**Background**
An exhibition company fits out museums and staffs their tours. It wants a mobile tour guide robot that leads groups between exhibits, speaks to them, looks at them and lets them choose a tour on a touch display. Its workshop will build and maintain ten a year. The workshop mills, turns and wires. Suppliers nearby weld, cast, forge, cut gears, mould, print, cut and form sheet and plastics, work wood, wind springs and coat.

**Goals**
- Drive at 1.4 m/s or more, and stop within 0.8 m on a level floor.
- Turn on the spot within an 850 mm circle.
- Cross 10 mm door sills and 1:12 ramps.
- Run 5 hours at 300 W average from a 24 V supply, and recharge overnight.
- Carry its eyes 1.05 to 1.35 m above the floor, and turn them 80° to each side and 15° up and down.
- Show a friendly or annoyed mood that visitors read from 4 m.
- Notice people and obstacles all round, glass cases included.

**Constraints**
- Width at most 600 mm, height 1,450 mm, mass 140 kg.
- Visitors push the head backward with 100 N, press the display with 200 N and knock the body with a knee at 310 mm height with 150 N. It must not tip or be damaged.
- Panel edges stay shut against a 30 N pull.
- The nodding head must not trap a child's finger.
- An emergency stop within reach on both sides removes power from all movement until someone resets it on purpose (ISO 13850).
- Charging uses the company's 24 V, 10 A chargers, whose keyed three-pin plug fits a socket in a 20 mm panel hole.
- Dry indoor air; polished stone, wood and carpet.
- Cost to build below €40,000 each. Tooling must pay for itself within 20 robots.

---

**1. What the gallery asks of the machine**

I design for 120 kg, or 1,177 N. Four cases size it:
- Ramp: 1,177 N × sin 4.8° = 98 N.
- Full stop from top speed.
- A 100 N push at the head, 1.18 m up: 118 N m.
- A 200 N press on the display.

**2. Two driven wheels on a middle axle**

The skirt is 505 mm wide and about 620 long. With the axle in the middle, its corners sweep a circle under 750 mm. An axle 200 mm further back would need one castor fewer, but the front corners would sweep about 1.1 m. So the drive wheels sit in the middle, with a castor before and behind.

Each 200 mm wheel has a 150 W motor, an 8:1 gearhead and a 60:24 belt, 20:1 in all.

| Drive | Needed | Available |
|---|---|---|
| Torque per wheel | 4.9 N m on the ramp | 8 N m rated, 20 peak |
| Speed | 1.4 m/s | 930°/s × 0.1 m = 1.62 m/s |
| Outer bearing (6004) | 425 N × (1 + 34/56) = 683 N | several kN |

The C45 axle runs in two milled blocks with the pulley between them. The wheel is overhung, and one end screw holds it.

**3. Castors that yield to a sill but not to braking**

Rigid castors would lift the drive wheels off the floor at a sill. Two separately sprung castors of 2 N/mm would let the body dive: over 13 mm of stroke one gains 26 N and the other loses 26 N, which resists pitch with only 2 × 26 × 0.207 = 11 N m. Braking can make 400 N × 0.34 m = 136 N m, with the centre of mass height an estimate.

So both castors ride on one rocker. Two arms are pinned to a 25 mm rod, and rise and fall together by 13 mm. Two ride springs press them down with 330 N in all, which leaves about 850 N on the drive wheels. Once the castors rise by 0.3 mm, two preloaded stop springs resist as well, and the total becomes 830 N. At the shorter castor lever that holds 830 × 0.177 = 147 N m. This is only 8% above the brakes' 136, so the centre's height must be measured: above 0.367 m, full braking would make the body dive.

**4. Energy: weight placed low**

Five hours at 300 W need 62.5 Ah at 24 V. Four sealed lead batteries of 12 V, 33 Ah give 66 Ah nominal, but only about 85% of it, 56 Ah, when drained in five hours. Two more would add 23 kg and break the 140 kg limit. So lithium iron phosphate batteries of the same size and capacity must replace them: 66 Ah × 25.6 V = 1,690 Wh, against 1,500. They cost more, must suit the company's chargers, and need ballast for the weight they save: at about 5 kg each against 11.5, that is 26 kg. The bays stay full, so room for it, low down, must still be found. One pair stands on the floor plate, the other on a hatch above it. Each pair has its own fuse and plug.

**5. A bolted frame of plates and posts**

At ten a year a welded frame would need a jig, and machining after welding to true up its bearing and scanner seats. I use 6 mm 6061 plates, cut by laser, on sawn 30 mm slotted posts. Flat blanks need no tooling, and dowels place what must return to its position.

**6. Seeing glass, and softening what is missed**

Laser scanners look through glass, so they can't work alone. Two scanners, front and rear, sweep at 293 mm through the gap above the skirt. Thirty-one sonars stand behind 42 mm ports, 17 low and 14 at 707 mm. The skirt floats on rubber with 8 mm of stroke and eight switches. That stroke serves only at creeping pace; from speed the scanners must act.

**7. Skin**

Injection moulds this large can't pay back over 20 robots, and hand-laid laminate costs labour on every shell. The shells and skirt halves are vacuum formed from 4 mm ABS. Each shell draws sideways off its tool, so the deck falls 3° outward as draft.

Steel bows take knees, one just behind the skin in front and one behind the waist cover at the rear. The rear bow is weakest at its middle, 11.5 × 3 mm: 150 N × 320 mm between the posts / 4 / 66 mm³ = 182 MPa, against 235.

**8. A neck that survives being pushed**

A hobby servo of 1 N m would strip under 100 N × 0.104 m = 10.4 N m. Pan and tilt therefore each get a worm gearbox of 36:1, both of one design, driven by a small stepper. Its 4.6° lead holds the head without power.

| Axis | Needed (estimate) | Available |
|---|---|---|
| Pan | 0.5 N m | 1.5 N m rated |
| Tilt | 0.7 N m | 1.5 N m rated |

A disc-spring clutch slips at 3.5 N m, which limits the teeth to 3.5 / 0.0144 = 243 N. Stop pins take the rest, at 95° of pan and 18.6° of tilt. The pan shaft bends most at its cross hole: 16 N m on 48 mm³ is about 330 MPa. That calls for quenched and tempered 42CrMo4.

**9. A real face**

A face on a display is flat and catches the gallery's spotlights. Two blue acrylic brows turn on micro servos. One red silicone band, 9 mm thick, is both lips, and two 42 mm arms on standard servos bend its corners up or down. Its cords are thinned to 3.5 mm where they bend. A drum under the head leaves about 1 mm round the opening in the head's floor, so a finger can't get in there.

**10. Stopping and wiring**

A red button on each shoulder opens both channels of a safety relay. Two contactors in series cut the wheels; neck and face lose power with them, while the computers run on. Spring brakes close. A key resets it.

Most leads pass the plates in grommets. Two slack loops cross the neck, which is enough for 95° each way without a slip ring. The charging socket is live only while a charger is plugged in.

**Bought parts:** gear motors, wheels, castors, belts, bearings, batteries, scanners, sonars, computers, cameras, display, servos, steppers and safety relay.

**Making**
- Laser cut, some bent: plates, rocker arms, trays, panels, sonar carriers, bows, rear stay, hood.
- Milled: bearing blocks, rocker hubs, gearbox housings and lids.
- Turned: axles, rod, worms, shafts, spring guides.
- Hobbed: bronze worm wheels.
- Sawn: posts, pillars, neck post.
- Vacuum formed: shells and skirt.
- Printed: bosses, hooks, speaker cases, nip guard, camera foot.
- Press moulded: lip band.

**Assembly**
1. Fit glides and lower sonars to the floor plate.
2. Fit the left drive, the rocker, the right drive, then the wheels.
3. Add the middle plate, electrical panels, shelf with the rear stay, computers, sonar deck and the top plate with neck post and display.
4. Load the lower batteries, hatch, upper batteries and scanners.
5. Slide on the skirt; add bows, waist cover and shells.
6. Fit speakers, ceiling camera and display hood, then the pan gearbox and head.

**Service:** for a belt, the shells, waist cover, skirt, wheel guard and wheel come off and the outer bearing block slides off the axle. Two screws of each shell lie under a glued speaker cloth, which must get a fixing that opens. Batteries leave forward, once the shells, waist cover, front skirt, front bow and front scanner are off and both plugs and fuses are pulled. Before the lower pair, the upper pair, rear bow, rear scanner and hatch come out too.

**Check against the brief**
- Speed: met, 1.62 m/s.
- Stop: to be tested. The brakes can give 400 N, so 0.39 m plus 0.16 m for a 0.1 s reaction. But braking loads the front castor and relieves the tyres. At a friction of 0.6 they hold about 330 N, which makes 0.64 m.
- Turning circle: met, under 750 mm.
- Ramp: torque met, 4.9 of 8 N m. At its foot the castor springs leave only about 240 N on the drive wheels; grip to be tested.
- Sills: the stroke is met, 13 mm against 10. Crossing is to be tested, and needs a rolling start: a castor standing against a square 10 mm edge meets more push-back than the tyres can overcome. Stopped there, the robot backs off and takes a run.
- Floors: grip on polished stone and drag on carpet are to be measured.
- Five hours: missed with lead, 56 Ah / 12.5 A = 4.5 hours. There is 5% spare on nominal capacity, and lead gives less at this rate. Lithium is to be tested.
- Recharge: 66 Ah at 10 A takes about 7 hours plus the final charge; to be tested. The three-pin socket has its 20 mm hole; its key must be matched to the company's plug. A 10 A charging fuse would run at its limit, so it is one of 15 A, on leads of 1.5 mm².
- Eyes: met, 1,196 mm, 95° and 18.6°.
- Mood from 4 m, and the force needed to bend the lips: to be tested.
- Obstacles and glass: to be tested, with low glass above all. Beside the body, between the two scanners' fields, only sonars look out. With none behind the wheels, the low row would leave 87° to 134° from ahead open, and low glass there would go unseen. So one looks out behind each wheel at 93°, and the next, at the rear corner, at 134°. That leaves at most 41° between neighbours, against 38° in front.
- Width: met, 505 mm. Height: met, about 1,280 mm with head back and a brow upright.
- Mass: 120 kg estimated; to be weighed.
- Head push: tipping met, 118 against 147 N m. The small pan bearings see about 645 N; to be tested.
- Display press: tipping met, 112 N m at the middle and about 125 at the top of the picture, against 147. The mount's 3 mm stalk is too near its limit: at the top of the picture, 28.9 N m on 126 mm³ beside its cable hole make 229 MPa, against 235. It must be thicker or braced, then tested.
- Knee: tipping met, 150 N × 0.31 m = 47 N m against 147, and 170 sideways. Strength met by calculation at the rear bow, the weaker of the two. On each flank, 180 mm between the bows has only the waist cover to take it; that stretch and the skin's recovery are to be tested.
- Panel pull: the hooks hold the foot of the front seam. A second pair grips a stay on the shelf and holds the rear seam, which would otherwise have only the snap studs far forward. The waist cover keeps these hooks 75 mm above the shells' lower edge, so that edge and the snap studs are to be tested. The skirt's side seams are held only at the top; they need a tie lower down that still lets the skirt float.
- Finger safety: missed so far; to be tested with a probe once mended. The gap round the drum stays about 1 mm, but the one between head and tilt motor narrows from 26 to 15 mm as the head looks up. A bellows too firm for a finger to push in must close that gap, at a cost in tilt torque that is to be measured. Under the turning head a 12 mm gap stays open, and the pan stops meet inside it. So the turntable has a rim round them, which ends 1 mm above the gearbox and has holes through which the turntable's pin is driven. Outside the rim the gap keeps its 12 mm as the head turns.
- Emergency stop: the function is met by the circuit; conformity to ISO 13850 to be tested. The yellow ground it asks for behind the red buttons isn't drawn yet.
- Cost: not costed, nor is the payback of the forming tools and lip mould within 20 robots; both need quotes. Formed skins, laser-cut plates and one gearbox design for both neck axes serve it; lithium counts against it.

**Not yet in the model below**
- Holding up release: the bellows at the neck, batteries with ballast, a stiffer display stalk, the skirt's ties, speaker cloths that open, yellow behind the stop buttons.

design.py (build123d, millimetres) builds the pieces and their assembly, and ends with product, the parts list, where each made piece names the folder of its shop programs. Its other words: bodies: what moves as one, the first standing still; joins: how the copies of a body hold; joints: a tree, each at 0 in the pose drawn; stops: copies that meet at the end of a range; loops: pins that close a linkage; couples: gears, screws, belts and cables; followers: pushed along until they touch; rolls: how it runs on the floor; springs: their two ends; cables: drawn only; order: each copy with the way it comes from, and how far; show: about six seconds of the product at work; along: threaded on before the wire is fixed; bends: pressed aside as the other moves; limbs: a latch, tab or flap that bends as part of its piece; yearly: how many are made in a year; spec: the ratings, loads, sizes and flows of such a product; drives: what moves each axis. Part 1 of 5:

FILE: design.py
"""A museum tour guide robot. It faces -y; its left side is +x; the drive axle and the neck lie in the plane y = 0."""
import math
from collections import defaultdict
from contextlib import contextmanager
from functools import cache

from build123d import *

# ---- Skin
WALL = 4  # formed ABS
DECK, DECK_EDGE, CROWN = 850, 20, 3  # the deck falls by CROWN degrees to each side, which is the draft of its tool
WAIST, SEAM = 305, 2.5  # lower edge of the shells; half the gap between them
RIDGE = 2  # the skin rises so far toward the seam, which gives the tool its draft there
# z, front y, corner x, corner y, corner blend, flank x, shoulder x, rear y, fullness of the rear
SHELL_ROWS = [(285, -265, 216, -248, 24, 238, 238, 271, 0.23),
              (400, -274, 218, -236, 26, 240, 240, 271, 0.23),
              (515, -269, 218, -209, 28, 240, 241, 271, 0.23),
              (630, -241, 216, -168, 32, 232, 243, 270, 0.19),
              (710, -211, 212, -134, 36, 223, 245, 268, 0.14),
              (830, -166, 196, -83, 42, 204, 248, 265, 0.08)]
SHOULDER = (-27, 49)  # y between which the leaning flank steps out to the shoulder
SWEEP = [(-130, WAIST), (-60, 362), (25, 432), (115, 481), (200, 495)]  # y, z of the lower edge, rising to the rear
SKIRT_FOOT, SKIRT_TOP, SKIRT_EDGE = 35, 280, 14
FLARE_R, FLARE_H = 46, 30
# z, front y, corner x, corner y, corner blend, flank x, rear y
SKIRT_ROWS = [(25, -319, 229, -287, 44, 244, 285), (76, -313, 225, -281, 42, 241, 282), (266, -289, 211, -253, 32, 232, 271)]
SKIRT_OPENING, SKIRT_OPENING_Y, SKIRT_SEAM_Y = (372, 450, 60), -20, 60  # the halves of the skirt slide off to the front and the rear
COVER_T, COVER_HALF, COVER_FRONT, COVER_REAR, COVER_R, COVER_TOP = 2, 219.5, -105, 260.5, 142, 550  # inside sizes

# ---- Sonars: x, y on the left half of the skin, and heading from straight ahead
PORT, SONAR_RISE, TAB_W, CARRIER_T = 42, 35, 52, 2
LOW_SONAR_Z, HIGH_SONAR_Z, LOW_SETBACK, CORNER_SETBACK, HIGH_SETBACK = 76, 707, 20, 24, 22  # the lower ones stand clear of the skirt's stroke
LOW_SONARS = [(0, -313, 0), (76, -309, 6), (151, -298, 11), (215, -273, 49), (233, -195, 86), (238, -127, 87)]
REAR_SONARS = [(110, 277, 175), (207, 242, 134), (238, 127, 93)]
HIGH_SONARS = [(55, -207, 8), (142, -180, 26), (204, -129, 61), (220, -42, 87), (211, 186, 124),
               (141, 245, 154), (50, 265, 173)]
CARRIER_BAND = [(196, -102), (196, -222), (166, -248), (100, -258), (40, -277)]  # inner edge of the lower carrier
CARRIER_SCREWS = [(202, -158), (113, -266), (-113, -266), (-202, -158)]
BRACKET_SCREWS, BRACKET_FOOT = [(-15, -14), (15, -14)], 20  # across and behind a rear sonar; the foot ends short of the posts

# ---- Frame
PLATE, POST_W, POST_THREAD, SLOT_LIP, SHORT_POST, LONG_POST = 6, 30, 20, 2.2, 209, 282
FLOOR_Z = 35
MIDDLE_Z = FLOOR_Z + PLATE + SHORT_POST
SHELF_Z = MIDDLE_Z + PLATE + LONG_POST
TOP_Z = SHELF_Z + PLATE + LONG_POST
SONAR_DECK_Z = HIGH_SONAR_Z - SONAR_RISE
PILLAR_D, PILLAR_L = 12, SONAR_DECK_Z - SHELF_Z - PLATE
LOW_POSTS, MID_POSTS, HIGH_POSTS = [(180, -161), (180, 161)], [(160, -125), (160, 125)], [(150, -60), (150, 150)]  # each on both sides
PILLARS, SKIRT_MOUNTS = [(180, -15), (180, 105)], [(200, -150), (200, 35), (200, 85), (152, 222)]
MOUNT_D, SKIRT_HOLE = 15, 6  # in its wide holes each half of the skirt is set 0.3 off the plungers of its switches
HATCHWAY, HATCH, HATCH_SCREWS, HATCH_DOWELS = (204, 278), (274, 300), (236, 244), [(118, 140), (-118, -140)]  # the lower batteries lift out here
DOWEL_HOLE, DOWEL_SLOT = 5.1, (9, 5.2)  # what is lifted off by hand has a hole for one dowel, and for the other a slot that points at the first
MIDDLE_WAYS, SHELF_WAY, REAR_WAY, WAY_D = [(104, -170), (104, 170)], (172, 45), (0, 210), 32  # cable ways
# Both lower plates lie 8 inside the skirt all round, and end its stroke: front y, front corner, flank x, rear corner, rear y, corner radii
FLOOR_EDGE, MIDDLE_EDGE = (-308.5, (220, -278), 235.5, (223, 255), 276.5, 54, 94), (-278, (201, -245), 220.5, (202, 239), 259.5, 38, 80)
WHEEL_GUARD, GUARD_SCREWS, WHEEL_WELL = ((223, 232), 104), [(227.5, -97), (227.5, 97)], (80, 176)  # x and half its length
BUMPERS = [(110, -275.4, 10), (223.9, -110, 86), (221.9, 135, 95), (110, 260.9, 174)]  # the left ones: x, y of the plunger's tip, and heading
SWITCH, PLUNGER, SWITCH_HOLES = (20, 28, 10.3), (5, 11), [(-6.5, -21), (6.5, -33)]  # the holes from the plunger's tip
# Cable clips on the middle plate and under it, on each side: x, y of the screw, and the way from it to the cable
CLIPS, LOW_CLIPS = [(50, -240, -90), (165, -205, -35), (198, -40, 180), (198, 60, 180), (172, 192, 35), (50, 226, 90)], [(130, -60, 0), (130, 60, 0)]
COVER_SCREWS, LATCH = (-70, 70), (-60, 500)  # y on each side; y and z of a shell's latch
KEY_AT, SOCKET_AT = (98, 375), (98, 330)  # y, z on the left side
# Two steel bows lie close behind the skin, just above the scanners' beam, and lead a knock into the posts. The front one has a stay behind the seam
BOW_Z, BOW_T, BOW_WINDOW, BOW_TAB, BOW_SCREW_Z = 310, 3, 67, 29, 294
BOW_INSIDE = [(204, 90), (204, 104), (180, 148), (144, 148), (128, 200), (0, 232)]  # x, and y toward its end of the robot
BOW_FRONT = [(0, 255), (125, 255), (210, 241), (224, 120), (219, 108)]
STAY_Y, STAY_W, STAY_KNEE, STAY_TOP, STAY_SCREWS, STAY_SLOT, HOOK_Z = -262.5, 90, 500, (-246, -223), [(-30, -231), (30, -231)], (12, 350, 472), 332
REAR_STAY_Y, REAR_STAY_TOP, REAR_STAY_FEET, REAR_HOOK_Z = 259, 592, [(-72, 240), (72, 240)], 580  # its feet stand beside the fuse block
SHIM_X, SHIM_Y, SHIM_SCREWS = (118, 178), (-55, 168), [(150, 0), (150, 105)]

# ---- Wheel drives: sizes along the left axle
WHEEL_D, WHEEL_W, TRACK, RIM_D, DISH_D, WEB = 200, 40, 400, 176, 156, 26
LIGHTENING = (6, 100, 36)  # holes, their circle and diameter
AXLE_Z, AXLE_D, AXLE_X, COLLAR = WHEEL_D / 2, 20, 104, (26, 3)
AXLE_BEARING = (20, 27, 42, 12)  # 6004: bore, inner ring, outside, width
# To change a belt, the wheel comes off and the outer block slides off the axle on its dowel; every screw is turned from above the floor plate
BLOCK_T, BLOCK_L, BLOCK_R, BLOCK_FOOT, BLOCK_LIP = 16, 100, 27, 12, 36
BLOCK_SCREWS, BLOCK_DOWEL, BLOCK_GROOVE, WASHER = (-42, 42), 16, 5, (6.4, 12, 1.6)
SPACER_L, PULLEY_L, PULLEY_HUB, AXLE_KEY, AXLE_THREAD, BIG_WASHER = 8, 28, 8, (6, 20), 20, (9, 28, 3)
PULLEY_X = AXLE_X + AXLE_BEARING[3] + SPACER_L
OUTER_X = PULLEY_X + PULLEY_L + SPACER_L + AXLE_BEARING[3]
WHEEL_X = (TRACK - WHEEL_W) / 2
BELT_PITCH, BELT_W, BELT_TEETH, MOTOR_TEETH, WHEEL_TEETH, GEARHEAD = 5, 15, 120, 24, 60, 8  # HTD 5M
BELT_SPAN, BELT_RISE = 192.87, 28  # between the axes; degrees
MOTOR_AT = (116, -BELT_SPAN * math.cos(math.radians(BELT_RISE)), AXLE_Z + BELT_SPAN * math.sin(math.radians(BELT_RISE)))
MOTOR_D, GEARHEAD_L, MOTOR_L, BRAKE_L, ENCODER_L, MOTOR_PILOT, MOTOR_PCD = 62, 58, 112, 29, 18, 40, 52
MOTOR_BRACKET_T, MOTOR_BRACKET_W, MOTOR_FOOT, MOTOR_LEG, TENSION = 6, 76, 46, 46, 6  # the leg stands so far toward the axle, clear of the rocker
MOTOR_FEET = [(31, MOTOR_LEG - 21), (31, MOTOR_LEG + 21)]  # a key comes down between the belt and the rocker's rod

# ---- Castors
# Both ride on one sprung rocker that swings about a rod along the left side; they rise and fall together by 13. On a level floor only the
# ride springs press, 165 N on each castor, which leaves 850 N on the drive wheels. To rise, the rocker must also lift the sleeves of two
# preloaded stop springs: 830 N in all, which the rod leads to either castor. That holds 146 N m of pitch, against 137 from the brakes.
CASTOR_Y, CASTOR_H, CASTOR_D, CASTOR_TRAIL, CASTOR_HOLES, WELL = 207, 100, 75, 30, (61.5, 51.5), (164, 144)
PIVOT_X, PIVOT_Z, PIVOT_D, PIVOT_PIN, ROCKER_SWING = 165, 143, 25, (6, 40), 4.5
ROCKER_T, ROCKER_Y, ROCKER_END, ROCKER_TAPER = 15, (170, 244), -109, (60, 140)  # y of the rear arm; x of its free end and of its taper
ROCKER_HUB, HUB_SCREWS, ROCKER_PLAY = (46, 45, 46), (30, 26), 0.2
STAND_T, STAND_BOSS, BUSH = 15, 20, (28, 11.5, 35, 1.5)  # bush: outside, length, flange and its thickness
SPRING_X, SPRING_Y, SPRING_OD, SPRING_WIRE, SPRING_FITTED, SPRING_FREE, SPRING_COILS = -84, 225, 32, 3.2, 115, 196, 22  # 2 N/mm, 165 N
GUIDE_D, GUIDE_PILOT, GUIDE_TAIL, GUIDE_SLOT = 34, 24, 11, (24, 17)
SLEEVE_D, SLEEVE_FLANGE, SLEEVE_GAP = 15, 5, 0.5  # the lock nut under a sleeve sets its gap to the arm, with the robot standing level
BUFFER, BUFFER_STUD, BUFFER_GAP = (20, 15), 10, 9.5  # rubber takes the last of the rocker's rise
GLIDE, GLIDE_WEB, GLIDES = (30, 17), 6.5, [(170, -226), (188, 188)]  # they clear a sill, and catch the robot if it is pushed over a corner

# ---- Batteries, scanners, electrics
BATTERY, BATTERY_GAP, TRAY_T, TRAY_LIP, CLAMP_T, BATTERY_BOLTS, BATTERY_STUD = (195, 130, 159), 7, 1.5, 18, 6, (-40, 40), 185
BATTERY_OVER, TRAY_PLAY = 2, 0.5  # the bays take blocks that are 2 over size, 197 x 132, with play on each side
SCANNER, SCANNER_Y, SCANNER_Z, SCANNER_BACK, SCANNER_AXIS, SCANNER_HOLES = (155, 155, 190), 101.5, 282, 45, 80, (40, 150)  # holes: up each side
SCANNER_BRACKET_T, SCANNER_BRACKET_W, SCANNER_FOOT, SCANNER_FOOT_X = 3, 44, 104, 94  # a key reaches the foot's screw beside the scanner
SCANNER_DOWEL = 13  # before the screw; a scanner keeps its aim when it is taken off
PANEL_X, PANEL_T, PANEL_W, PANEL_H, PANEL_FEET = 144, 4, 206, 262, [(20, -80), (20, 80)]
AMPLIFIER, CONVERTER, AUDIO, RADIO = (129, 76, 25), (90, 76, 30), (90, 56, 26), (130, 80, 30)  # length over the ears, width, height
CONTACTOR, FUSE, FUSE_BLOCK, RELAY, SAFETY, CONNECTOR = (80, 40, 36), (76, 24, 22), (110, 36, 28), (64, 30, 28), (96, 26, 56), (72, 26, 26)
AMPLIFIERS, CONVERTERS = [(-45, 92), (45, 92)], [(-45, 210), (45, 210)]  # along and up the right panel
POWER_BOARD_AT, RELAY_AT, SAFETY_AT = (0, 201), (44, 40), (-50, 42)  # on the left panel
CONTACTORS, FUSES = [(-81, 100), (-39, 100), (3, 100)], [(38, 100), (64, 100)]
FUSE_BLOCK_AT, CONNECTOR_AT, SUPPLY_AT = (0, 228), (148, -178), (0, -122)  # on the shelf, and under it
# Each pair of batteries has its own plug. The lower pair's plug and fuse hang under the middle plate, right behind the front skirt
OUTLET, OUTLET_NOSE, OUTLET_PLUG_L, OUTLETS_AT, LOW_FUSE_AT = (72, 26, 24), (36, 16, 14), 52, {"lower": (-145, -222), "upper": (-150, -182)}, (62, -228)
PC, PC_AT, PC_FEET, PC_FLANGE, PC_MOUNT = (124, 260, 105), (66, 45), (90, 280), 2.5, 15
FAN, FAN_HOLES, FAN_AT = (80, 25), 71.5, (55, -180)
SONAR_BOARD_AT, NECK_BOARD_AT, AUDIO_AT, RADIO_AT = (0, -102), (-70, 10), (-60, 150), (60, 150)
BOARD_T, STANDOFF, CLINCH_D, CLINCH_NUT_D = 1.6, 10, 4.2, 5.4  # holes for self-clinching standoffs M3 and nuts M4
BIG_CLINCH_D = 8.7  # and for such nuts M6
POWER_BOARD, SONAR_BOARD, NECK_BOARD, SERVO_BOARD, MOUTH_BOARD = (190, 112), (170, 100), (110, 70), (64, 48), (57, 42)
# The middle of each plug on its board
PLUGS = {"power": {"supply": (78, -44), "converters": (62, -44), "scanners": (49, -44), "charger": (37, -44), "motion": (26, -44), "neck": (13, -44),
                   "safety": (-4, -44), "left motor": (-24, -44), "right motor": (-43, -44), "key": (-58, -44), "bumpers": (-75, -44),
                   "amplifiers": (-60, 48), "serial": (-40, 48)},
         "sonar": {"supply": (-66, 42), "eyes": (-54, 42), "left stop": (68, 42), "right stop": (-42, 42), "channel A": (56, 42), "channel B": (46, 42),
                   "head": (-20, 42), "computer": (13, 42), "serial": (29, 42), "lower": (-42, -42), "upper": (42, -42)},
         "neck": {"supply": (36, 27), "serial": (22, 27), "pan": (1, 27), "tilt": (-24, 27)},
         "servo": {"loom": (16, -17), "mouth": (-4, -17), "left mouth": (16, 18), "left brow": (5, 18), "right brow": (-6, 18), "right mouth": (-17, 18)},
         "mouth": {"loom": (0, 14.5)}}

# ---- On the deck: places along its slope from the seam, and y
SPEAKER_AT, SPEAKER_W, SPEAKER_FRONT, SPEAKER_REAR, SPEAKER_H = 86, 120, -78, 54, 103
SPEAKER_LEAN, SPEAKER_R, CLOTH_T, CASE_T = 16, 106, 3, 3
SPEAKER_WELLS, BAFFLE_AT, BAFFLE_SLOPE, SPEAKER_HOLES = [(44, -30), (44, 38)], (-10, 46), 40, 53
STOP_AT = (215, 78)
SKY_CAMERA_AT, SKY_FOOT_H, SKY_CAMERA, SKY_SCREWS = (174, 105), 60, (48, 110), [(170, 76), (170, 134)]
SCREEN_TOP, SCREEN_SLOPE, SCREEN_L, SCREEN_DEEP, HOOD_FOOT = (159, 1020), 48, 182, 58, (78, 852)  # y, z of its top edge and of its front foot
HOOD_W, HOOD_T, CHEEK_T, START_AT, HOOD_CLIPS = 284, 1.5, 8, (154, 988), (98, 104)  # clips: x, and up the front
HOOD_R, HOOD_LIP = 7, 24  # the hood wraps round its nose and ends under the screen, within the skirt's outline
CHEEK_X = HOOD_W / 2 - CHEEK_T
MONITOR, WINDOW, MONITOR_HOLES, VESA = (236, 165, 45), (175, 132), (216, 144), 75  # 8.4 inch; VESA 75
STALK_Y, STALK_W, STALK_T, STALK_FEET, STALK_NOTCH = 226, 100, 3, [(-35, 200), (35, 200)], (53, 194, 234)
SCREEN_WAY, SMALL_WAY = (0, 205), 16

# ---- Neck
NECK_W, NECK_L, NECK_BORE, NECK_PORTS = 50, 128, 38, 36
NECK_WAY, GLAND, LOOM_WAY_Z = 26, 25, 104  # the looms go in from below and come out at the back, through an M25 gland
NECK_PLATE, NECK_CORNERS = (114, 78), (102, 66)
PAN = -10
STOP_R, STOP_ANGLE, STOP_OUT, SHORT_DOWEL = 14.5, 65, 4, (5, 10)  # two pins in each lid end pan at 95 and tilt at 18.6 degrees each way
PAN_RANGE = 180 - STOP_ANGLE - 2 * math.degrees(math.asin(SHORT_DOWEL[0] / 2 / STOP_R))
# One worm gearbox: output along z, worm along y
MODULE, WORM_TEETH, WORM_D, GEAR_FACE, BACKLASH = 0.8, 36, 10, 8, 0.12
WORM_X, WORM_LEAD = (MODULE * WORM_TEETH + WORM_D) / 2, math.pi * MODULE
LEAD_ANGLE = math.degrees(math.atan(MODULE / WORM_D))
BOX_X, BOX_Y, BOX_HALF, BOX_ROOM, GEAR_ROOM, WORM_ROOM = (-21, 49), (-20, 22), 21, 13, 32, 17
GEAR_BEARING, WORM_BEARING = (10, 12.9, 19, 5), (8, 10.6, 16, 5)  # 6800 at the output and the worm's tail, 688 at its nose
WORM_LIP, END_PLAY, LIP_STEP = 2, 0.1, 3  # the worm thrusts against a lip of the housing or against the stepper plate
SHAFT_HALF, END_PIN, PIN_D, HUB_D, SHAFT_PLAY = 32, 25.5, 3, 16, 0.2
TILT_RANGE = STOP_ANGLE - math.degrees(math.asin((HUB_D + SHORT_DOWEL[0]) / 2 / STOP_R))
# Slip clutch: a disc spring presses the wheel between the shaft's flange and a plate on two flats, so no torque reaches spring or nuts.
# The two nuts are locked against each other where it slips at 3.5 N m, so a hand can't load the teeth
CLUTCH_D, CLUTCH_FLANGE, CLUTCH_SPRING = 12, (25, 3.5), (12.2, 25, 1.5, 1.8)  # spring: bore, outside, thickness, fitted height (2.05 free)
CLUTCH_PLATE_T, CLUTCH_FLATS, CLUTCH_PLAY, CLUTCH_NUT = 1.5, 10.4, 0.25, (15, 2.5)
LID_DOWELS, LID_DOWEL = [(-15.5, -15), (33, 15)], (3, 10)
LID_SCREWS = [(x, y) for x in (-17.5, 36) for y in (-7, 7)]
FACE_SCREWS = [(x, z) for x in (-6, 45) for z in (-17, 17)]
FRONT_SCREWS = FACE_SCREWS + [(20, z) for z in (-17, 17)]
FOOT_SCREWS = [(x, y) for x in (-15, 33) for y in (-13, 13)]
END_SCREWS = [(y, z) for y in (-11, 11) for z in (-8, 8)]
HOME_AT, MAGNET_AT, WORM_SCREW_Y = (-9, -10), (-9.5, 1), 13.5
HOME_REACH = 20.5  # from the sensor's collar to its tip. The magnet passes right over its element at 9 degrees: it is on from -4 to beyond tilt's stop
FRONT_T, MOTOR_PLATE_T, NEMA, NEMA_HOLES, NEMA_PILOT, PILOT_DEEP = 2, 4, (42, 34), 31, 22, 2.2  # NEMA 17
TURNTABLE, TURNTABLE_RIM, TURNTABLE_Z, FLANGE_Z = (40, 4), 2, 22, 29
TIE_AT, CLIP_AT = (12.5, 7.3), (10, 5)  # the bundle in a cable tie and in a clip, beside and above the screw
PAN_Z = TOP_Z + PLATE + NECK_L + 2 * PLATE + BOX_HALF
TILT_Z = PAN_Z + FLANGE_Z + TURNTABLE[1] + BOX_X[1]
ARM_T, ARM_TOP, ARM_TAIL, ARM_SCREWS = 6, 36, 14, (-11, 11)
NIP_R, NIP_W, NIP_LIP, NIP_SCREWS, NIP_WINDOW = 35.5, 41, 17, (-13, 13), (43, 47)  # a drum on the tilt gearbox fills the gap under the head

# ---- Head, measured from the tilt axis
HEAD_W, HEAD_Y, HEAD_Z, HEAD_FLOOR_T, HEAD_SKIN_T = 124, (-30, 28), (28, 97), 3, 3
HEAD_CHEEK_X, HEAD_CHEEK_T, HEAD_SCREWS_Y, HEAD_SCREWS_Z = 57, 6, (-18, 16), (40, 84)
HEAD_PLUG_L = 24
HEAD_SOCKET_AT, ROOF_WAY, FACE_WAY = (36, -7), (0, 5), (0, 41.5)  # on the back plate, the roof and the face plate
EYE_X, EYE_Z, EYE, LENS, LENS_Y = 50, 121, (22, 130), (40, 42), -44
LENS_THREAD, PLUG_THREAD, RIM_THREAD = (17, 0.75, 4), (12, 1, 5), (30.5, 0.5, 3)  # diameter, pitch, length
EYE_BAR, EYE_BAR_Y, EYE_CLAMP, EYE_SCREWS = (138, 24, 13), HEAD_SCREWS_Y[0], (36, 31), 14.5
BROW, BROW_Z, BROW_DROP, BROW_Y, BROW_ANGLES, BROW_BRACKET = (64, 16, 3), 154, 3, -75.5, (24, 39), (44, 2)  # angles: left, right
MOUTH_X, MOUTH_Z, MOUTH_ARM, MOUTH_ARM_T, SMILE, HORN_PCD = 38, 49, 42, 3, 38, 13
BROW_RANGE, MOUTH_RANGE = 90, 45  # each way from level
LIP_D, LIP_GAP, LIP_WEB, LIP_PIN = 9, 8, 5, 3
LIP_THIN, LIP_HINGE = 3.5, (18, 58)  # between these x the cords are thinned from behind, so that they bend easily
MOUTH_STANDOFF, LED, LED_X, MOUTH_SCREWS, MOUTH_BOARD_UP = 12, (25.4, 10.1, 8), 14.5, [(-21, 27), (21, 27)], 13
# Servo: length, width, over the ears, holes along, holes across, top, bottom, axis from the middle, collar, collar height, spline, spline height
MICRO_SERVO = (22.8, 12.2, 32.3, 27.8, 0, 6.8, 15.9, 5.3, 11.6, 4, 4.8, 3)
SERVO = (40.4, 20, 54.5, 49.5, 10, 10, 26.7, 10.1, 13, 1.6, 5.9, 3.8)
EAR_T, HORN_TOP = 2.5, 1.2

# ---- Threads: pitch and clearance hole
PITCH = {2: 0.4, 3: 0.5, 4: 0.7, 5: 0.8, 6: 1, 8: 1.25, CLUTCH_D: 1, GLAND: 1.5}
TIGHT, SNUG, BONDED = 0.02, 0.008, 0.04  # interference of axle bearings and dowels, and of the small bearings; play of a bonded pin
CLEAR = {2: 2.4, 3: 3.4, 4: 4.5, 5: 5.5, 6: 6.6, 8: 9}
UP, DOWN = (Align.CENTER, Align.CENTER, Align.MIN), (Align.CENTER, Align.CENTER, Align.MAX)
X, Y, Z = Vector(1, 0, 0), Vector(0, 1, 0), Vector(0, 0, 1)


def at(origin, z=Z, x=None):
    """A place, by its origin and its z and x directions."""
    return Location(Plane(origin, x_dir=x, z_dir=z))


def on(points, z=0, frame=Location(), under=False):
    """Places on the plane z of a frame, facing up, or down from its underside."""
    return [frame * at((p[0], p[1], z), -Z if under else Z, X) for p in points]


def both(points):
    return [(side * x, y) for side in (1, -1) for x, y in points]


def grid(across, along, x=0, y=0):
    return [(x + i * across / 2, y + k * along / 2) for i in (-1, 1) for k in (-1, 1)]


def polar(r, degrees):
    return r * math.cos(math.radians(degrees)), r * math.sin(math.radians(degrees))


def drill(places, d, depth):
    with Locations(*places):
        Cylinder(d / 2, depth, align=DOWN, mode=Mode.SUBTRACT)


def tap(places, d, depth):
    """Blind tapped holes; the core hole runs on for the tap's lead."""
    drill(places, d, depth)
    drill(places, d - PITCH[d], depth + 2 * PITCH[d])


def countersink(places, d, depth):
    """For ISO 10642 screws."""
    drill(places, CLEAR[d], depth)
    with Locations(*places):
        Cone(d / 2, 1.12 * d, 0.62 * d, align=DOWN, mode=Mode.SUBTRACT)


def block(x, y, z, mode=Mode.ADD):
    """A box between two values of each of x, y and z."""
    with Locations(tuple(sum(v) / 2 for v in (x, y, z))):
        Box(*(abs(v[1] - v[0]) for v in (x, y, z)), mode=mode)


def disc(d, z0, z1, mode=Mode.ADD, centre=(0, 0)):
    with Locations((*centre, min(z0, z1))):
        Cylinder(d / 2, abs(z1 - z0), align=UP, mode=mode)


def turned(profile):
    """The body of revolution about z of an outline of (radius, z)."""
    revolve(Face(Wire.make_polygon([(r, 0, z) for r, z in profile])), Axis.Z)


def strip(points, t, radius=None):
    """The section of a sheet t thick, bent along the given middle line; the inner radius is t unless it is given."""
    line, sides = [complex(*p) for p in points], []
    ways = [(b - a) / abs(b - a) for a, b in zip(line, line[1:])]
    flat = lambda p: (p.real, p.imag, 0)
    for off in (t / 2, -t / 2):
        edges, last = [], line[0] + 1j * ways[0] * off
        for corner, u, v in zip(line[1:], ways, ways[1:]):
            angle, r = math.atan2((v / u).imag, (v / u).real), (radius or t) + t / 2
            start = corner - u * r * math.tan(abs(angle) / 2)
            centre = start + 1j * u * math.copysign(r, angle)
            arc = [centre + (start + 1j * u * off - centre) * complex(math.cos(a), math.sin(a)) for a in (0, angle / 2, angle)]
            edges += [Edge.make_line(flat(last), flat(arc[0])), Edge.make_three_point_arc(*map(flat, arc))]
            last = arc[2]
        sides += [*edges, Edge.make_line(flat(last), flat(line[-1] + 1j * ways[-1] * off))]
    ends = [Edge.make_line(flat(p + 0.5j * w * t), flat(p - 0.5j * w * t)) for p, w in ((line[0], ways[0]), (line[-1], ways[-1]))]
    return Face(Wire(sides + ends))


def bowed(front, front_corner, side, rear_corner, rear, front_radius, rear_radius):
    """The outline of a frame plate: four arcs with round corners."""
    (fx, fy), (rx, ry) = front_corner, rear_corner
    with BuildSketch() as outline:
        with BuildLine():
            ThreePointArc((-fx, fy), (0, front), (fx, fy))
            ThreePointArc((-rx, ry), (0, rear), (rx, ry))
            for s in (1, -1):
                ThreePointArc((s * fx, fy), (s * side, (fy + ry) / 2), (s * rx, ry))
        make_face()
        for y, radius in ((fy, front_radius), (ry, rear_radius)):
            fillet([v for v in outline.vertices() if abs(v.Y - y) < 0.01], radius)
    return outline.sketch


# ---- Frames that pieces are placed in
SIDES = {"left": Location(), "right": Rot(0, 0, 180)}  # the two drives are the same, turned about z
SLOPES = {1: Pos(0, 0, DECK) * Rot(0, CROWN, 0), -1: Pos(0, 0, DECK) * Rot(0, -CROWN, 0)}
PANEL_FACE = at((PANEL_X, 0, 0), X, Y)  # x along the panel, y up, from the middle plate
SCREEN_DOWN = Vector(0, *polar(1, -SCREEN_SLOPE))
SCREEN = at(Vector(0, *SCREEN_TOP) + SCREEN_DOWN * SCREEN_L / 2, X.cross(SCREEN_DOWN), -X)  # the bezel's outer face
HEAD = Pos(0, 0, TILT_Z) * Rot(0, 0, PAN)
GEARBOXES = {"pan": Pos(0, 0, PAN_Z), "tilt": HEAD * at((0, 0, 0), X, -Z)}
FACE = at((0, HEAD_Y[0] - HEAD_SKIN_T, MOUTH_Z), -Y, X)  # in the head: the front of the face plate, at the mouth's middle
ARM_LEVEL = SERVO[5] + SERVO[9] + SERVO[11] + HORN_TOP
MOUTH_PLATE_LEVEL = MOUTH_STANDOFF + BOARD_T + LED[2]
LIP_LEVEL = MOUTH_PLATE_LEVEL + HEAD_SKIN_T + LIP_D / 2


def station(x, y, heading, z, setback=0):
    """The place of a sonar, setback behind its port; its z looks out."""
    return at((x, y, z), (*polar(1, heading - 90), 0), (*polar(1, heading), 0)) * Pos(0, 0, -setback)


def all_round(half):
    """A row of sonars from its right end, round the front, to its left end."""
    return [(-x, y, -heading) for x, y, heading in half[::-1] if x] + half


def board_holes(size, x=0, y=0):
    """In the corners; a long board has two more in the middle."""
    return grid(size[0] - 8, size[1] - 8, x, y) + [(x, y + s * (size[1] / 2 - 4)) for s in (-1, 1)] * (size[0] > 150)


def ears(size, x=0, y=0, upright=False):
    """The two M4 holes of a bought module."""
    return [(x, y + s * (size[0] / 2 - 5)) if upright else (x + s * (size[0] / 2 - 5), y) for s in (-1, 1)]


def module_holes(size, points):
    """Of modules that stand upright on a panel."""
    return [hole for p in points for hole in ears(size, *p, True)]


def servo_holes(servo):
    return sorted(set(grid(servo[3], servo[4], -servo[7])))


# ================================================================ Skin
def blend(rows, z):
    """The row at height z, on smooth curves through the given rows."""
    def rate(i):
        a, b = rows[max(i - 1, 0)], rows[min(i + 1, len(rows) - 1)]
        return [(q - p) / (b[0] - a[0]) for p, q in zip(a, b)]
    k = max(0, min(len(rows) - 2, sum(r[0] <= z for r in rows) - 1))
    h = rows[k + 1][0] - rows[k][0]
    t = (z - rows[k][0]) / h
    return [(1 + 2 * t) * (1 - t) ** 2 * a + t * (1 - t) ** 2 * h * p + t * t * (3 - 2 * t) * b + t * t * (t - 1) * h * q
            for a, b, p, q in zip(rows[k], rows[k + 1], rate(k), rate(k + 1))]


def corner(before, after):
    """The curve that rounds one stretch of an outline into the next."""
    p, q = before(1), after(0)
    u, v = p - before(0.999), after(0.001) - q
    u, v = (w / abs(w) * abs(q - p) * 0.37 for w in (u, v))
    return lambda t: p * (1 - t) ** 3 + (p + u) * 3 * t * (1 - t) ** 2 + (q - v) * 3 * t * t * (1 - t) + q * t ** 3


def shell_plan(z):
    """The left half of the shell's outline at z, from the front seam to the rear one: stretches that give x + iy for t from 0 to 1."""
    _, front, cx, cy, r, side, out, rear, full = blend(SHELL_ROWS, z)
    y0, y1 = SHOULDER
    flank_x = lambda y: side - (side - cx) * ((y1 - y) / (y1 - cy)) ** 2
    face = lambda t: complex(x := t * (cx - r), front + (cy - front) * (0.7 * (x / cx) ** 2 + 0.3 * (x / cx) ** 4) - RIDGE * (1 - t) ** 3)
    flank = lambda t: complex(flank_x(y := cy + r + t * (y0 - cy - r)), y)
    shoulder = lambda t: complex(flank_x(y := y0 + t * (y1 - y0)) + (out - side) * t * t * (3 - 2 * t), y)
    back = lambda a: complex(out * math.cos(a), (rear - y1) * math.sin(a)) / math.sqrt(1 - full * math.sin(2 * a) ** 2) + 1j * (y1 + RIDGE * (1 - math.cos(a)) ** 3)
    return [face, corner(face, flank), flank, shoulder, *(lambda t, k=k: back((k + t) * math.pi / 8) for k in range(4))]


def skirt_plan(z):
    _, front, cx, cy, r, side, rear = blend(SKIRT_ROWS, z)
    rear_y, rear_r = rear - 22, r + 36
    face = lambda t: complex(x := t * (cx - r), front + (cy - front) * (x / cx) ** 2)
    flank = lambda t: complex(side - (side - cx) * ((y := cy + r + t * (rear_y - rear_r - cy - r)) / cy) ** 2, y)
    back = lambda t: complex(x := (1 - t) * (cx - rear_r), rear - (rear - rear_y) * (x / cx) ** 2)
    return [face, corner(face, flank), flank, corner(flank, back), back]


def section(plan, z, wall=0, ball=0, rise=0, crown=0):
    """A half section of a skin, or of the room inside its wall; with ball, the section that lies rise beyond z on an edge of that radius."""
    stretches = []
    for here, above in zip(plan(z), plan(z + 1)):
        points = []
        for t in (i / 10 for i in range(11)):
            way = here(t + 1e-4) - here(t - 1e-4)
            inward = 1j * way / abs(way)
            lean = ((above(t) - here(t)) / inward).real
            slant = math.hypot(1, lean)
            inset = wall * slant + rise * lean
            if ball and rise / (ball - wall) > lean / slant:
                inset = ball * slant - math.copysign(math.sqrt(max((ball - wall) ** 2 - rise ** 2, 0)), ball)
            points.append(here(t) + inward * inset)
        stretches.append([stretches[-1][-1] if stretches else 1j * points[0].imag, *points[1:]])
    stretches[-1][-1] = 1j * stretches[-1][-1].imag
    rows = [[Vector(p.real, p.imag, z + rise - p.real * math.tan(math.radians(crown))) for p in s] for s in stretches]
    return Wire([*(Edge.make_spline(r, parameters=list(range(11))) for r in rows), Edge.make_line(rows[-1][-1], rows[0][0])])


@cache
def shell_body(wall=0):
    foot, top = WAIST - 10 - wall, DECK - DECK_EDGE
    sides = Solid.make_loft([section(shell_plan, foot + (top - foot) * i / 10, wall, crown=CROWN) for i in range(11)])
    edge = Solid.make_loft([section(shell_plan, top, wall, DECK_EDGE, polar(DECK_EDGE - wall, a)[1], CROWN) for a in range(0, 91, 15)])
    return sides.fuse(edge)


@cache
def skirt_body(wall=0):
    foot, top = SKIRT_FOOT + FLARE_H, SKIRT_TOP - SKIRT_EDGE
    flare = Solid.make_loft([section(skirt_plan, foot, wall, -FLARE_R, -(FLARE_H + 1.5 * wall) * i / 6) for i in range(7)])
    sides = Solid.make_loft([section(skirt_plan, foot + (top - foot) * i / 4, wall) for i in range(5)])
    edge = Solid.make_loft([section(skirt_plan, top, wall, SKIRT_EDGE, polar(SKIRT_EDGE - wall, a)[1]) for a in range(0, 91, 15)])
    half = sides.fuse(flare, edge)
    return half.fuse(half.mirror(Plane.YZ))


def deck_screws(side):
    """Where screws pass through a shell's deck into the top plate, measured on the left slope."""
    return [(SPEAKER_AT + u, y) for u, y in SPEAKER_WELLS] + (SKY_SCREWS if side > 0 else SKY_SCREWS[1:])


def shell_holes(side):
    """Place and diameter of each hole in a shell, on the left half."""
    return ([(station(*s, HIGH_SONAR_Z), PORT) for s in HIGH_SONARS] + [(p, 16.2) for p in on([STOP_AT], 0, SLOPES[1])]
            + [(p, CLEAR[4]) for p in on(deck_screws(side), 0, SLOPES[1])] + [(p, 10) for p in on([(SPEAKER_AT, 0)] + [SKY_CAMERA_AT] * (side > 0), 0, SLOPES[1])])


def skirt_holes(end):
    """Of the front half (end -1) or the rear one (1)."""
    sonars, mounts = all_round(REAR_SONARS if end > 0 else LOW_SONARS), [p for p in both(SKIRT_MOUNTS) if end * (p[1] - SKIRT_SEAM_Y) > 0]
    return [(station(*s, LOW_SONAR_Z), PORT) for s in sonars] + [(p, SKIRT_HOLE) for p in on(mounts, SKIRT_TOP)]


@cache
def shell_blank():
    with BuildPart() as shell:
        add(shell_body())
        add(shell_body(WALL), mode=Mode.SUBTRACT)
        with BuildSketch(Plane.YZ):
            with BuildLine():
                Spline(*SWEEP, tangents=(polar(1, 39), (1, 0)))
                Polyline(SWEEP[-1], (300, SWEEP[-1][1]), (300, 250), (-300, 250), (-300, WAIST), SWEEP[0])
            make_face()
        extrude(amount=300, both=True, mode=Mode.SUBTRACT)
        block((-10, SEAM), (-300, 300), (250, 900), Mode.SUBTRACT)
        with BuildSketch(Plane.XY.offset(DECK + 5)):  # room for the neck post and the screen's stalk
            RectangleRounded(NECK_W + 4, NECK_W + 4, 4)
            with Locations((0, sum(STALK_NOTCH[1:]) / 2)):
                RectangleRounded(2 * STALK_NOTCH[0], STALK_NOTCH[2] - STALK_NOTCH[1], 4)
        extrude(amount=-20, mode=Mode.SUBTRACT)
    return shell.part


def shell_half(side):
    with BuildPart() as shell:
        add(shell_blank())
        for place, d in shell_holes(side):
            drill([place * Pos(0, 0, 15)], d, 40)
        if side < 0:
            mirror(about=Plane.YZ, mode=Mode.REPLACE)
    return shell.part


def make_left_shell():
    return shell_half(1)


def make_right_shell():
    return shell_half(-1)


def skirt_half(end):
    with BuildPart() as skirt:
        add(skirt_body())
        add(skirt_body(WALL), mode=Mode.SUBTRACT)
        with BuildSketch(Plane.XY.offset(SKIRT_TOP)):
            with Locations((0, SKIRT_OPENING_Y)):
                RectangleRounded(*SKIRT_OPENING)
        extrude(amount=10, both=True, mode=Mode.SUBTRACT)
        block((-300, 300), (SKIRT_SEAM_Y + end * SEAM, -end * 400), (0, 300), Mode.SUBTRACT)
        for d in (PORT, SKIRT_HOLE):
            drill([place * Pos(0, 0, 12) for place, size in skirt_holes(end) if size == d], d, 32)
    return skirt.part


def make_front_skirt():
    return skirt_half(-1)


def make_rear_skirt():
    return skirt_half(1)


def latch_boss(side):
    """Bonded inside a shell; its stud snaps into a grommet in the waist cover"""
    seat, grip = COVER_HALF + COVER_T + 2, COVER_T + 4.1
    with BuildPart() as boss:
        block((seat, seat + 25), (LATCH[0] - 18, LATCH[0] + 18), (LATCH[1] - 18, LATCH[1] + 18))
        add(shell_body(WALL), mode=Mode.INTERSECT)
        with BuildSketch(Plane((seat, *LATCH), x_dir=-X, z_dir=Z)):
            Polygon((0, 0), (grip + 4.4, 0), (grip + 4.4, 3), (grip + 1.4, 4.6), (grip, 4), (0, 4), align=None)
        revolve(axis=Axis((0, *LATCH), X))
        if side < 0:
            mirror(about=Plane.YZ, mode=Mode.REPLACE)
    return boss.part


def make_left_latch_boss():
    return latch_boss(1)


def make_right_latch_boss():
    return latch_boss(-1)


def seam_hook(side, end=-1):
    """Bonded inside a shell; it slides behind the front bow's stay (end -1) or the rear stay (1) and ties the seam to it"""
    edge = STAY_W / 2
    back, z = (STAY_Y + BOW_T + 0.3, HOOK_Z) if end < 0 else (REAR_STAY_Y - BOW_T - 0.3, REAR_HOOK_Z)
    points = [(edge + 2, -20), (edge + 32, -20), (edge + 32, 5), (edge - 14, 5), (edge - 14, 3), (edge - 6, 0), (edge + 2, 0)]
    with BuildPart() as hook:
        with BuildSketch(Plane.XY.offset(z)):
            Polygon(*[(x, back - end * y) for x, y in points][::-end], align=None)
        extrude(amount=10, both=True)
        add(shell_body(WALL), mode=Mode.INTERSECT)
        if side < 0:
            mirror(about=Plane.YZ, mode=Mode.REPLACE)
    return hook.part


def make_left_seam_hook():
    return seam_hook(1)


def make_right_seam_hook():
    return seam_hook(-1)


def make_left_rear_hook():
    return seam_hook(1, 1)


def make_right_rear_hook():
    return seam_hook(-1, 1)


def cover_screws(out=0):
    """Round the edge of the shelf."""
    z = SHELF_Z + PLATE / 2
    return [at((s * (COVER_HALF + out), y, z), s * X) for s in (1, -1) for y in COVER_SCREWS] + [at((x, COVER_REAR + out, z), Y) for x in (-55, 55)]


def cover_place(side, y, z):
    return at((side * (COVER_HALF + COVER_T), y, z), side * X, side * Y)


def make_waist_cover():
    half, rear = COVER_HALF + COVER_T / 2, COVER_REAR + COVER_T / 2
    with BuildPart() as cover:
        extrude(Plane.XY.offset(WAIST) * strip([(half, COVER_FRONT), (half, rear), (-half, rear), (-half, COVER_FRONT)], COVER_T, COVER_R), COVER_TOP - WAIST, dir=Z)
        drill(cover_screws(COVER_T), CLEAR[3], COVER_T)
        drill([cover_place(s, *LATCH) for s in (1, -1)], 12, COVER_T)
        drill([cover_place(1, *KEY_AT)], 22.3, COVER_T)
        with Locations(cover_place(1, *KEY_AT)):  # the notch keeps a 22 mm key switch from turning
            Box(3.2, 12.95, COVER_T, align=(Align.CENTER, Align.MIN, Align.MAX), mode=Mode.SUBTRACT)
        drill([cover_place(1, *SOCKET_AT)], 20.2, COVER_T)
    return cover.part


def bow_screws(end, out=0):
    """On the faces of the two posts at the front (end -1) or the rear (1); x runs along their slots."""
    x, y = MID_POSTS[1]
    return [at((s * x, end * (y + POST_W / 2 + out), BOW_SCREW_Z), end * Y, Z) for s in (1, -1)]


def bow(end, outside, corner, radius):
    """A flat arch round a scanner, with a tab bent down against each post. outside: its left half, of which one corner has the radius given."""
    t, (x, y), middle = BOW_T, MID_POSTS[1], BOW_Z + BOW_T / 2
    half = [(u, end * v) for u, v in [*outside, (outside[-1][0], BOW_INSIDE[0][1]), *BOW_INSIDE] if u]
    tab = [(end * BOW_INSIDE[2][1], middle), (end * (y + (POST_W + t) / 2), middle), (end * (y + (POST_W + t) / 2), BOW_Z + t - BOW_TAB)]
    with BuildPart() as part:
        with BuildSketch(Plane.XY.offset(BOW_Z)) as outline:
            loop = [*half, (0, end * BOW_INSIDE[-1][1]), *[(-u, v) for u, v in half[::-1]]]
            Polygon(*loop[::-end], align=None)
            fillet([v for v in outline.vertices() if math.dist((abs(v.X), abs(v.Y)), outside[corner]) < 0.01], radius)
            fillet([v for v in outline.vertices() if abs(v.Y) < BOW_INSIDE[0][1] + 0.01], 4)
            with Locations((0, end * (SCANNER_Y + SCANNER_AXIS))):
                Circle(BOW_WINDOW, mode=Mode.SUBTRACT)
            with Locations(*both([SKIRT_MOUNTS[0 if end < 0 else -1]])):  # a key reaches the skirt's screws here
                Circle(5, mode=Mode.SUBTRACT)
        extrude(amount=t, dir=Z)
        for s in (1, -1):
            extrude(Plane.YZ.offset(s * x) * strip(tab, t), POST_W / 2, both=True)
        drill(bow_screws(end, t), CLEAR[6], t)
    return part.part


def make_front_bow():
    """Its stay rises to the shelf; the scanner shows through a slot behind the shells' seam."""
    t, y, top, (width, low, high) = BOW_T, STAY_Y + BOW_T / 2, SHELF_Z + PLATE + BOW_T / 2, STAY_SLOT
    line = [(-BOW_FRONT[0][1], BOW_Z + t / 2), (y, BOW_Z + t / 2), (y, STAY_KNEE), *[(v, top) for v in STAY_TOP]]
    with BuildPart() as part:
        add(bow(-1, BOW_FRONT, 2, 24))
        extrude(Plane.YZ * strip(line, t), STAY_W / 2, both=True)
        with BuildSketch(Plane.XZ.offset(-y)):
            with Locations((0, (low + high) / 2)):
                SlotOverall(high - low, width, rotation=90)
        extrude(amount=t, both=True, mode=Mode.SUBTRACT)
        drill(on(STAY_SCREWS, top + t / 2), CLEAR[4], t)
    return part.part


def make_rear_bow():
    """It lies 0.5 inside the waist cover."""
    return bow(1, [(COVER_HALF - 0.5, COVER_REAR - 0.5)], 0, COVER_R - 0.5)


def make_rear_stay():
    """Stands on the shelf behind the fuse block; the shells' rear hooks slide behind it."""
    t, y, foot = BOW_T, REAR_STAY_Y, SHELF_Z + PLATE
    wing, half = foot + 22, 14
    with BuildPart() as stay:
        for x, v in REAR_STAY_FEET:
            extrude(Plane.YZ.offset(x) * strip([(v - 10, foot + t / 2), (y - t / 2, foot + t / 2), (y - t / 2, wing)], t), half, both=True)
        block((REAR_STAY_FEET[0][0] - half, REAR_STAY_FEET[1][0] + half), (y - t, y), (foot + 2 * t, wing))
        block((-STAY_W / 2, STAY_W / 2), (y - t, y), (foot + 2 * t, REAR_STAY_TOP))
        drill(on(REAR_STAY_FEET, foot + t), CLEAR[4], t)
    return stay.part


# ================================================================ Frame
def block_places(side, offsets, z):
    """At both bearing blocks of a drive."""
    return on([(x, y) for x in (AXLE_X + BLOCK_T / 2, OUTER_X - BLOCK_T / 2) for y in offsets], z, side)


def motor_feet(side, z):
    return on([(MOTOR_AT[0] + x, MOTOR_AT[1] + y) for x, y in MOTOR_FEET], z, side)


def floor_nuts():
    """Under the floor plate, for the screws of the bearing blocks and the motors."""
    return [p * Rot(180, 0, 0) for side in SIDES.values() for p in block_places(side, BLOCK_SCREWS, FLOOR_Z) + motor_feet(side, FLOOR_Z)]


def low_station(x, y, heading):
    return station(x, y, heading, LOW_SONAR_Z, CORNER_SETBACK if 30 < abs(heading) % 90 < 60 else LOW_SETBACK)


def rear_sonar_places():
    return [low_station(*s) for s in all_round(REAR_SONARS)]


def rear_sonar_screws(place):
    return [place * at((x, CARRIER_T - SONAR_RISE, z), Y) for x, z in BRACKET_SCREWS]


def make_floor_plate():
    top = FLOOR_Z + PLATE
    with BuildPart() as plate:
        with BuildSketch(Plane.XY.offset(FLOOR_Z)):
            add(bowed(*FLOOR_EDGE))
            with Locations((0, -CASTOR_Y), (0, CASTOR_Y)):  # the castors swivel all round at every height
                SlotOverall(*WELL, mode=Mode.SUBTRACT)
            with Locations((0, CASTOR_Y + WELL[1] / 2)):
                Rectangle(110, 60, mode=Mode.SUBTRACT)
            with Locations(*both([(WHEEL_X - 4 + WHEEL_WELL[0] / 2, 0)])):
                RectangleRounded(*WHEEL_WELL, 6, mode=Mode.SUBTRACT)
        extrude(amount=PLATE)
        drill(floor_nuts(), BIG_CLINCH_D, PLATE)
        drill([p for side in SIDES.values() for p in block_places(side, [-BLOCK_DOWEL], top)], SHORT_DOWEL[0] - TIGHT, PLATE)
        drill(on(both(LOW_POSTS), top), CLEAR[8], PLATE)
        drill(on(both(GLIDES) + [(x, 0) for x in BATTERY_BOLTS], top), 6, PLATE)
        drill(on(CARRIER_SCREWS + both(GUARD_SCREWS), top) + [s * Pos(0, 0, -CARRIER_T) for p in rear_sonar_places() for s in rear_sonar_screws(p)], 4, PLATE)
    return plate.part


def make_wheel_guard():
    """Closes a wheel's well and keeps the skirt off the tyre; it comes off when the wheel is changed."""
    (inner, outer), half = WHEEL_GUARD
    with BuildPart() as guard:
        with BuildSketch():
            with Locations(((inner + outer) / 2, 0)):
                RectangleRounded(outer - inner, 2 * half, 3)
        extrude(amount=PLATE)
        drill(on(GUARD_SCREWS, PLATE), CLEAR[4], PLATE)
    return guard.part


def bumper_places():
    """From the rear right round the front to the rear left; each plunger looks along its own y."""
    return [Pos(x, y, MIDDLE_Z + PLATE) * Rot(0, 0, 180 + heading) for x, y, heading in all_round(BUMPERS)]


def clip_place(side, x, y, way, under=False):
    u, v = polar(1, way)
    return at((side * x, y, MIDDLE_Z if under else MIDDLE_Z + PLATE), -Z if under else Z, (side * u, v, 0))


def scanner_feet(side, z, ahead=0):
    return on(both([(SCANNER_FOOT_X, -SCANNER_Y - SCANNER_BACK / 2 - ahead)]), z, side)


def outlet_place(pair):
    """Under the middle plate or the shelf; the leads leave its side toward the middle of the robot."""
    return at((*OUTLETS_AT[pair], MIDDLE_Z), -Z, -X) if pair == "lower" else at((*OUTLETS_AT[pair], SHELF_Z), -Z, Y)


def panel_feet(side, z):
    return on([(PANEL_X + x, y) for x, y in PANEL_FEET], z, side)


def make_middle_plate():
    """Its edge stops the skirt before the switches' plungers bottom."""
    top = MIDDLE_Z + PLATE
    with BuildPart() as plate:
        with BuildSketch(Plane.XY.offset(MIDDLE_Z)):
            add(bowed(*MIDDLE_EDGE))
            RectangleRounded(*HATCHWAY, 4, mode=Mode.SUBTRACT)
            with Locations(*both(MIDDLE_WAYS)):
                Circle(WAY_D / 2, mode=Mode.SUBTRACT)
        extrude(amount=PLATE)
        drill(on(both(LOW_POSTS + MID_POSTS) + STOP_SPRINGS + RIDE_SPRINGS, top), CLEAR[8], PLATE)
        drill(on(both(SKIRT_MOUNTS + [clip[:2] for clip in CLIPS + LOW_CLIPS]) + ears(FUSE, *LOW_FUSE_AT) + ears(OUTLET, *OUTLETS_AT["lower"]), top), 4, PLATE)
        drill(on(HATCH_DOWELS, top), SHORT_DOWEL[0] - TIGHT, PLATE)
        drill([s for p in bumper_places() for s in on(SWITCH_HOLES, 0, p)], 3, PLATE)
        drill(on(grid(*HATCH_SCREWS), top) + [p for side in SIDES.values() for p in panel_feet(side, top)], 6, PLATE)
    return plate.part


HATCH_TOP = MIDDLE_Z + 2 * PLATE


def make_battery_hatch():
    """Closes the middle plate, and carries the upper batteries and both scanners."""
    with BuildPart() as hatch:
        with BuildSketch(Plane.XY.offset(HATCH_TOP)):
            RectangleRounded(*HATCH, 12)
            with Locations(HATCH_DOWELS[1]):
                SlotOverall(*DOWEL_SLOT, rotation=math.degrees(math.atan2(*HATCH_DOWELS[0][::-1])), mode=Mode.SUBTRACT)
        extrude(amount=-PLATE)
        drill(on(grid(*HATCH_SCREWS), HATCH_TOP), CLEAR[6], PLATE)
        drill(on([(0, y) for y in BATTERY_BOLTS], HATCH_TOP) + [p for side in SIDES.values() for p in scanner_feet(side, HATCH_TOP)], 6, PLATE)
        drill(on(HATCH_DOWELS[:1], HATCH_TOP), DOWEL_HOLE, PLATE)
        drill([p for side in SIDES.values() for p in scanner_feet(side, HATCH_TOP, SCANNER_DOWEL)], SHORT_DOWEL[0] - TIGHT, PLATE)
    return hatch.part


PC_HOLES = both(grid(*PC_FEET, *PC_AT))
FAN_SCREWS = both(grid(FAN_HOLES, FAN_HOLES, *FAN_AT))


def make_shelf():
    top = SHELF_Z + PLATE
    with BuildPart() as shelf:
        with BuildSketch(Plane.XY.offset(SHELF_Z)) as outline:
            half = [(110, -242), (196, -205), (COVER_HALF, COVER_FRONT), (COVER_HALF, COVER_REAR)]
            Polygon(*half, *[(-x, y) for x, y in half[::-1]], align=None)
            fillet(outline.vertices().group_by(Axis.Y)[-1], COVER_R + 0.5)
            fillet([v for v in outline.vertices() if v.Y < COVER_FRONT - 1], 40)
            with Locations(*both([SHELF_WAY])):
                Circle(WAY_D / 2, mode=Mode.SUBTRACT)
            with Locations(*both([FAN_AT])):
                Circle(FAN[0] / 2 - 2, mode=Mode.SUBTRACT)
            with Locations(*both([PC_AT])):  # air for the computers
                RectangleRounded(80, 200, 20, mode=Mode.SUBTRACT)
        extrude(amount=PLATE)
        drill(on(both(MID_POSTS + HIGH_POSTS), top), CLEAR[8], PLATE)
        drill(on(both(PILLARS), top), CLEAR[6], PLATE)
        drill(on(PC_HOLES + FAN_SCREWS + ears(FUSE_BLOCK, *FUSE_BLOCK_AT) + ears(CONNECTOR, *CONNECTOR_AT), top), 4, PLATE)
        drill(on(ears(CONNECTOR, *SUPPLY_AT) + ears(OUTLET, *OUTLETS_AT["upper"], True) + STAY_SCREWS + REAR_STAY_FEET, top), 4, PLATE)
        tap(cover_screws(), 3, 8)
    return shelf.part


def deck_places(side, level=0):
    return on([(side * u, y) for u, y in deck_screws(side)], level, SLOPES[side])


def shim_places(side):
    return on([(side * u, y) for u, y in SHIM_SCREWS], -WALL, SLOPES[side])

def make_top_plate():
    top = TOP_Z + PLATE
    with BuildPart() as plate:
        with BuildSketch(Plane.XY.offset(TOP_Z)):
            add(bowed(-147, (176, -84), 183, (176, 180), 236, 24, 24))
            Circle(NECK_WAY / 2, mode=Mode.SUBTRACT)
            with Locations(SCREEN_WAY, *both([(SPEAKER_AT, 0)])):
                Circle(SMALL_WAY / 2, mode=Mode.SUBTRACT)
            with Locations((SKY_CAMERA_AT[0] + 10, SKY_CAMERA_AT[1])):
                SlotOverall(36, 14, mode=Mode.SUBTRACT)
        extrude(amount=PLATE)
        countersink(on(both(HIGH_POSTS), top), 8, PLATE)
        drill(on(grid(NECK_PORTS, NECK_PORTS), top), CLEAR[5], PLATE)
        drill(on(STALK_FEET, top), CLEAR[6], PLATE)
        drill([p for s in (1, -1) for p in deck_places(s) + shim_places(s)], 4, 25)
    return plate.part


def shim_top(x):
    return DECK - WALL / math.cos(math.radians(CROWN)) - abs(x) * math.tan(math.radians(CROWN))


def deck_shim(side):
    """Carries a shell's sloping deck on the top plate"""
    foot = TOP_Z + PLATE
    with BuildPart() as shim:
        with BuildSketch(Plane.XZ.offset(-SHIM_Y[1])):
            Polygon((SHIM_X[0], foot), (SHIM_X[1], foot), *[(x, shim_top(x)) for x in SHIM_X[::-1]], align=None)
        extrude(amount=SHIM_Y[1] - SHIM_Y[0])
        drill(on(deck_screws(side), 0, SLOPES[1]), CLEAR[4], 25)
        countersink(shim_places(1), 4, 25)
        if side > 0:
            drill(on([SKY_CAMERA_AT], 0, SLOPES[1]), 12, 25)
        else:
            mirror(about=Plane.YZ, mode=Mode.REPLACE)
    return shim.part


def make_left_shim():
    return deck_shim(1)


def make_right_shim():
    return deck_shim(-1)


def post_section():
    """30 x 30 slotted aluminium section, slot 8."""
    h, lip = POST_W / 2, POST_W / 2 - SLOT_LIP
    slot = [(h, -4), (lip, -4), (lip, -8), (h - 4.6, -8), (h - 8.8, -3.8), (h - 8.8, 3.8), (h - 4.6, 8), (lip, 8), (lip, 4), (h, 4), (h, h - 1), (h - 1, h)]
    return [((p := complex(x, y) * 1j ** k).real, p.imag) for k in range(4) for x, y in slot]


def post(length):
    with BuildPart() as part:
        with BuildSketch():
            Polygon(*post_section(), align=None)
            Circle((8 - PITCH[8]) / 2, mode=Mode.SUBTRACT)
        extrude(amount=length)
        drill(on([(0, 0)], length) + on([(0, 0)], under=True), 8, POST_THREAD)
    return part.part


def make_short_post():
    return post(SHORT_POST)


def make_long_post():
    return post(LONG_POST)


def make_pillar():
    with BuildPart() as part:
        disc(PILLAR_D, 0, PILLAR_L)
        tap(on([(0, 0)], PILLAR_L) + on([(0, 0)], under=True), 6, 14)
    return part.part


# ================================================================ Wheel drives
BLOCK_RISE = AXLE_Z - FLOOR_Z - PLATE


def block_side():
    ear = BLOCK_FOOT - BLOCK_RISE
    with BuildSketch() as outline:
        with BuildLine():
            side = [(BLOCK_R, 0), (BLOCK_R, ear), (BLOCK_L / 2, ear), (BLOCK_L / 2, -BLOCK_RISE)]
            Polyline(*side, *[(-x, y) for x, y in side[::-1]])
            ThreePointArc((-BLOCK_R, 0), (0, BLOCK_R), (BLOCK_R, 0))
        make_face()
        fillet([v for v in outline.vertices() if math.dist((abs(v.X), v.Y), side[1]) < 0.1], 8.5)
    return outline.sketch


def make_bearing_block():
    """The bearing goes in from z = 0. The inner block has its dowel in the hole; the outer one, turned round, in the groove."""
    with BuildPart() as part:
        extrude(block_side(), BLOCK_T, dir=-Z)
        drill([Location()], AXLE_BEARING[2] - TIGHT, AXLE_BEARING[3])
        drill([Location()], BLOCK_LIP, BLOCK_T)
        chamfer([e for e in part.edges().filter_by(GeomType.CIRCLE).group_by(Axis.Z)[-1] if e.is_closed], 0.5)
        drill([at((x, -BLOCK_RISE, -BLOCK_T / 2), -Y) for x in BLOCK_SCREWS], CLEAR[6], BLOCK_FOOT)
        drill([at((BLOCK_DOWEL, -BLOCK_RISE, -BLOCK_T / 2), -Y)], DOWEL_HOLE, BLOCK_GROOVE)
        block([s * DOWEL_HOLE / 2 - BLOCK_DOWEL for s in (-1, 1)], (-BLOCK_RISE, BLOCK_GROOVE - BLOCK_RISE), (-BLOCK_T, 0), Mode.SUBTRACT)
    return part.part


AXLE_KEYS = (PULLEY_X + PULLEY_L / 2 - AXLE_X, WHEEL_X + WEB / 2 - 1 - AXLE_X)
AXLE_END = WHEEL_X + WEB - 1 - AXLE_X  # the wheel stands 1 proud of the axle's end, so the screw clamps the whole stack, and ends inside the wheel


def axle_profile():
    r = AXLE_D / 2
    return [(0, -COLLAR[1]), (COLLAR[0] / 2, -COLLAR[1]), (COLLAR[0] / 2, 0), (r, 0), (r, AXLE_END - 1), (r - 1, AXLE_END), (0, AXLE_END)]
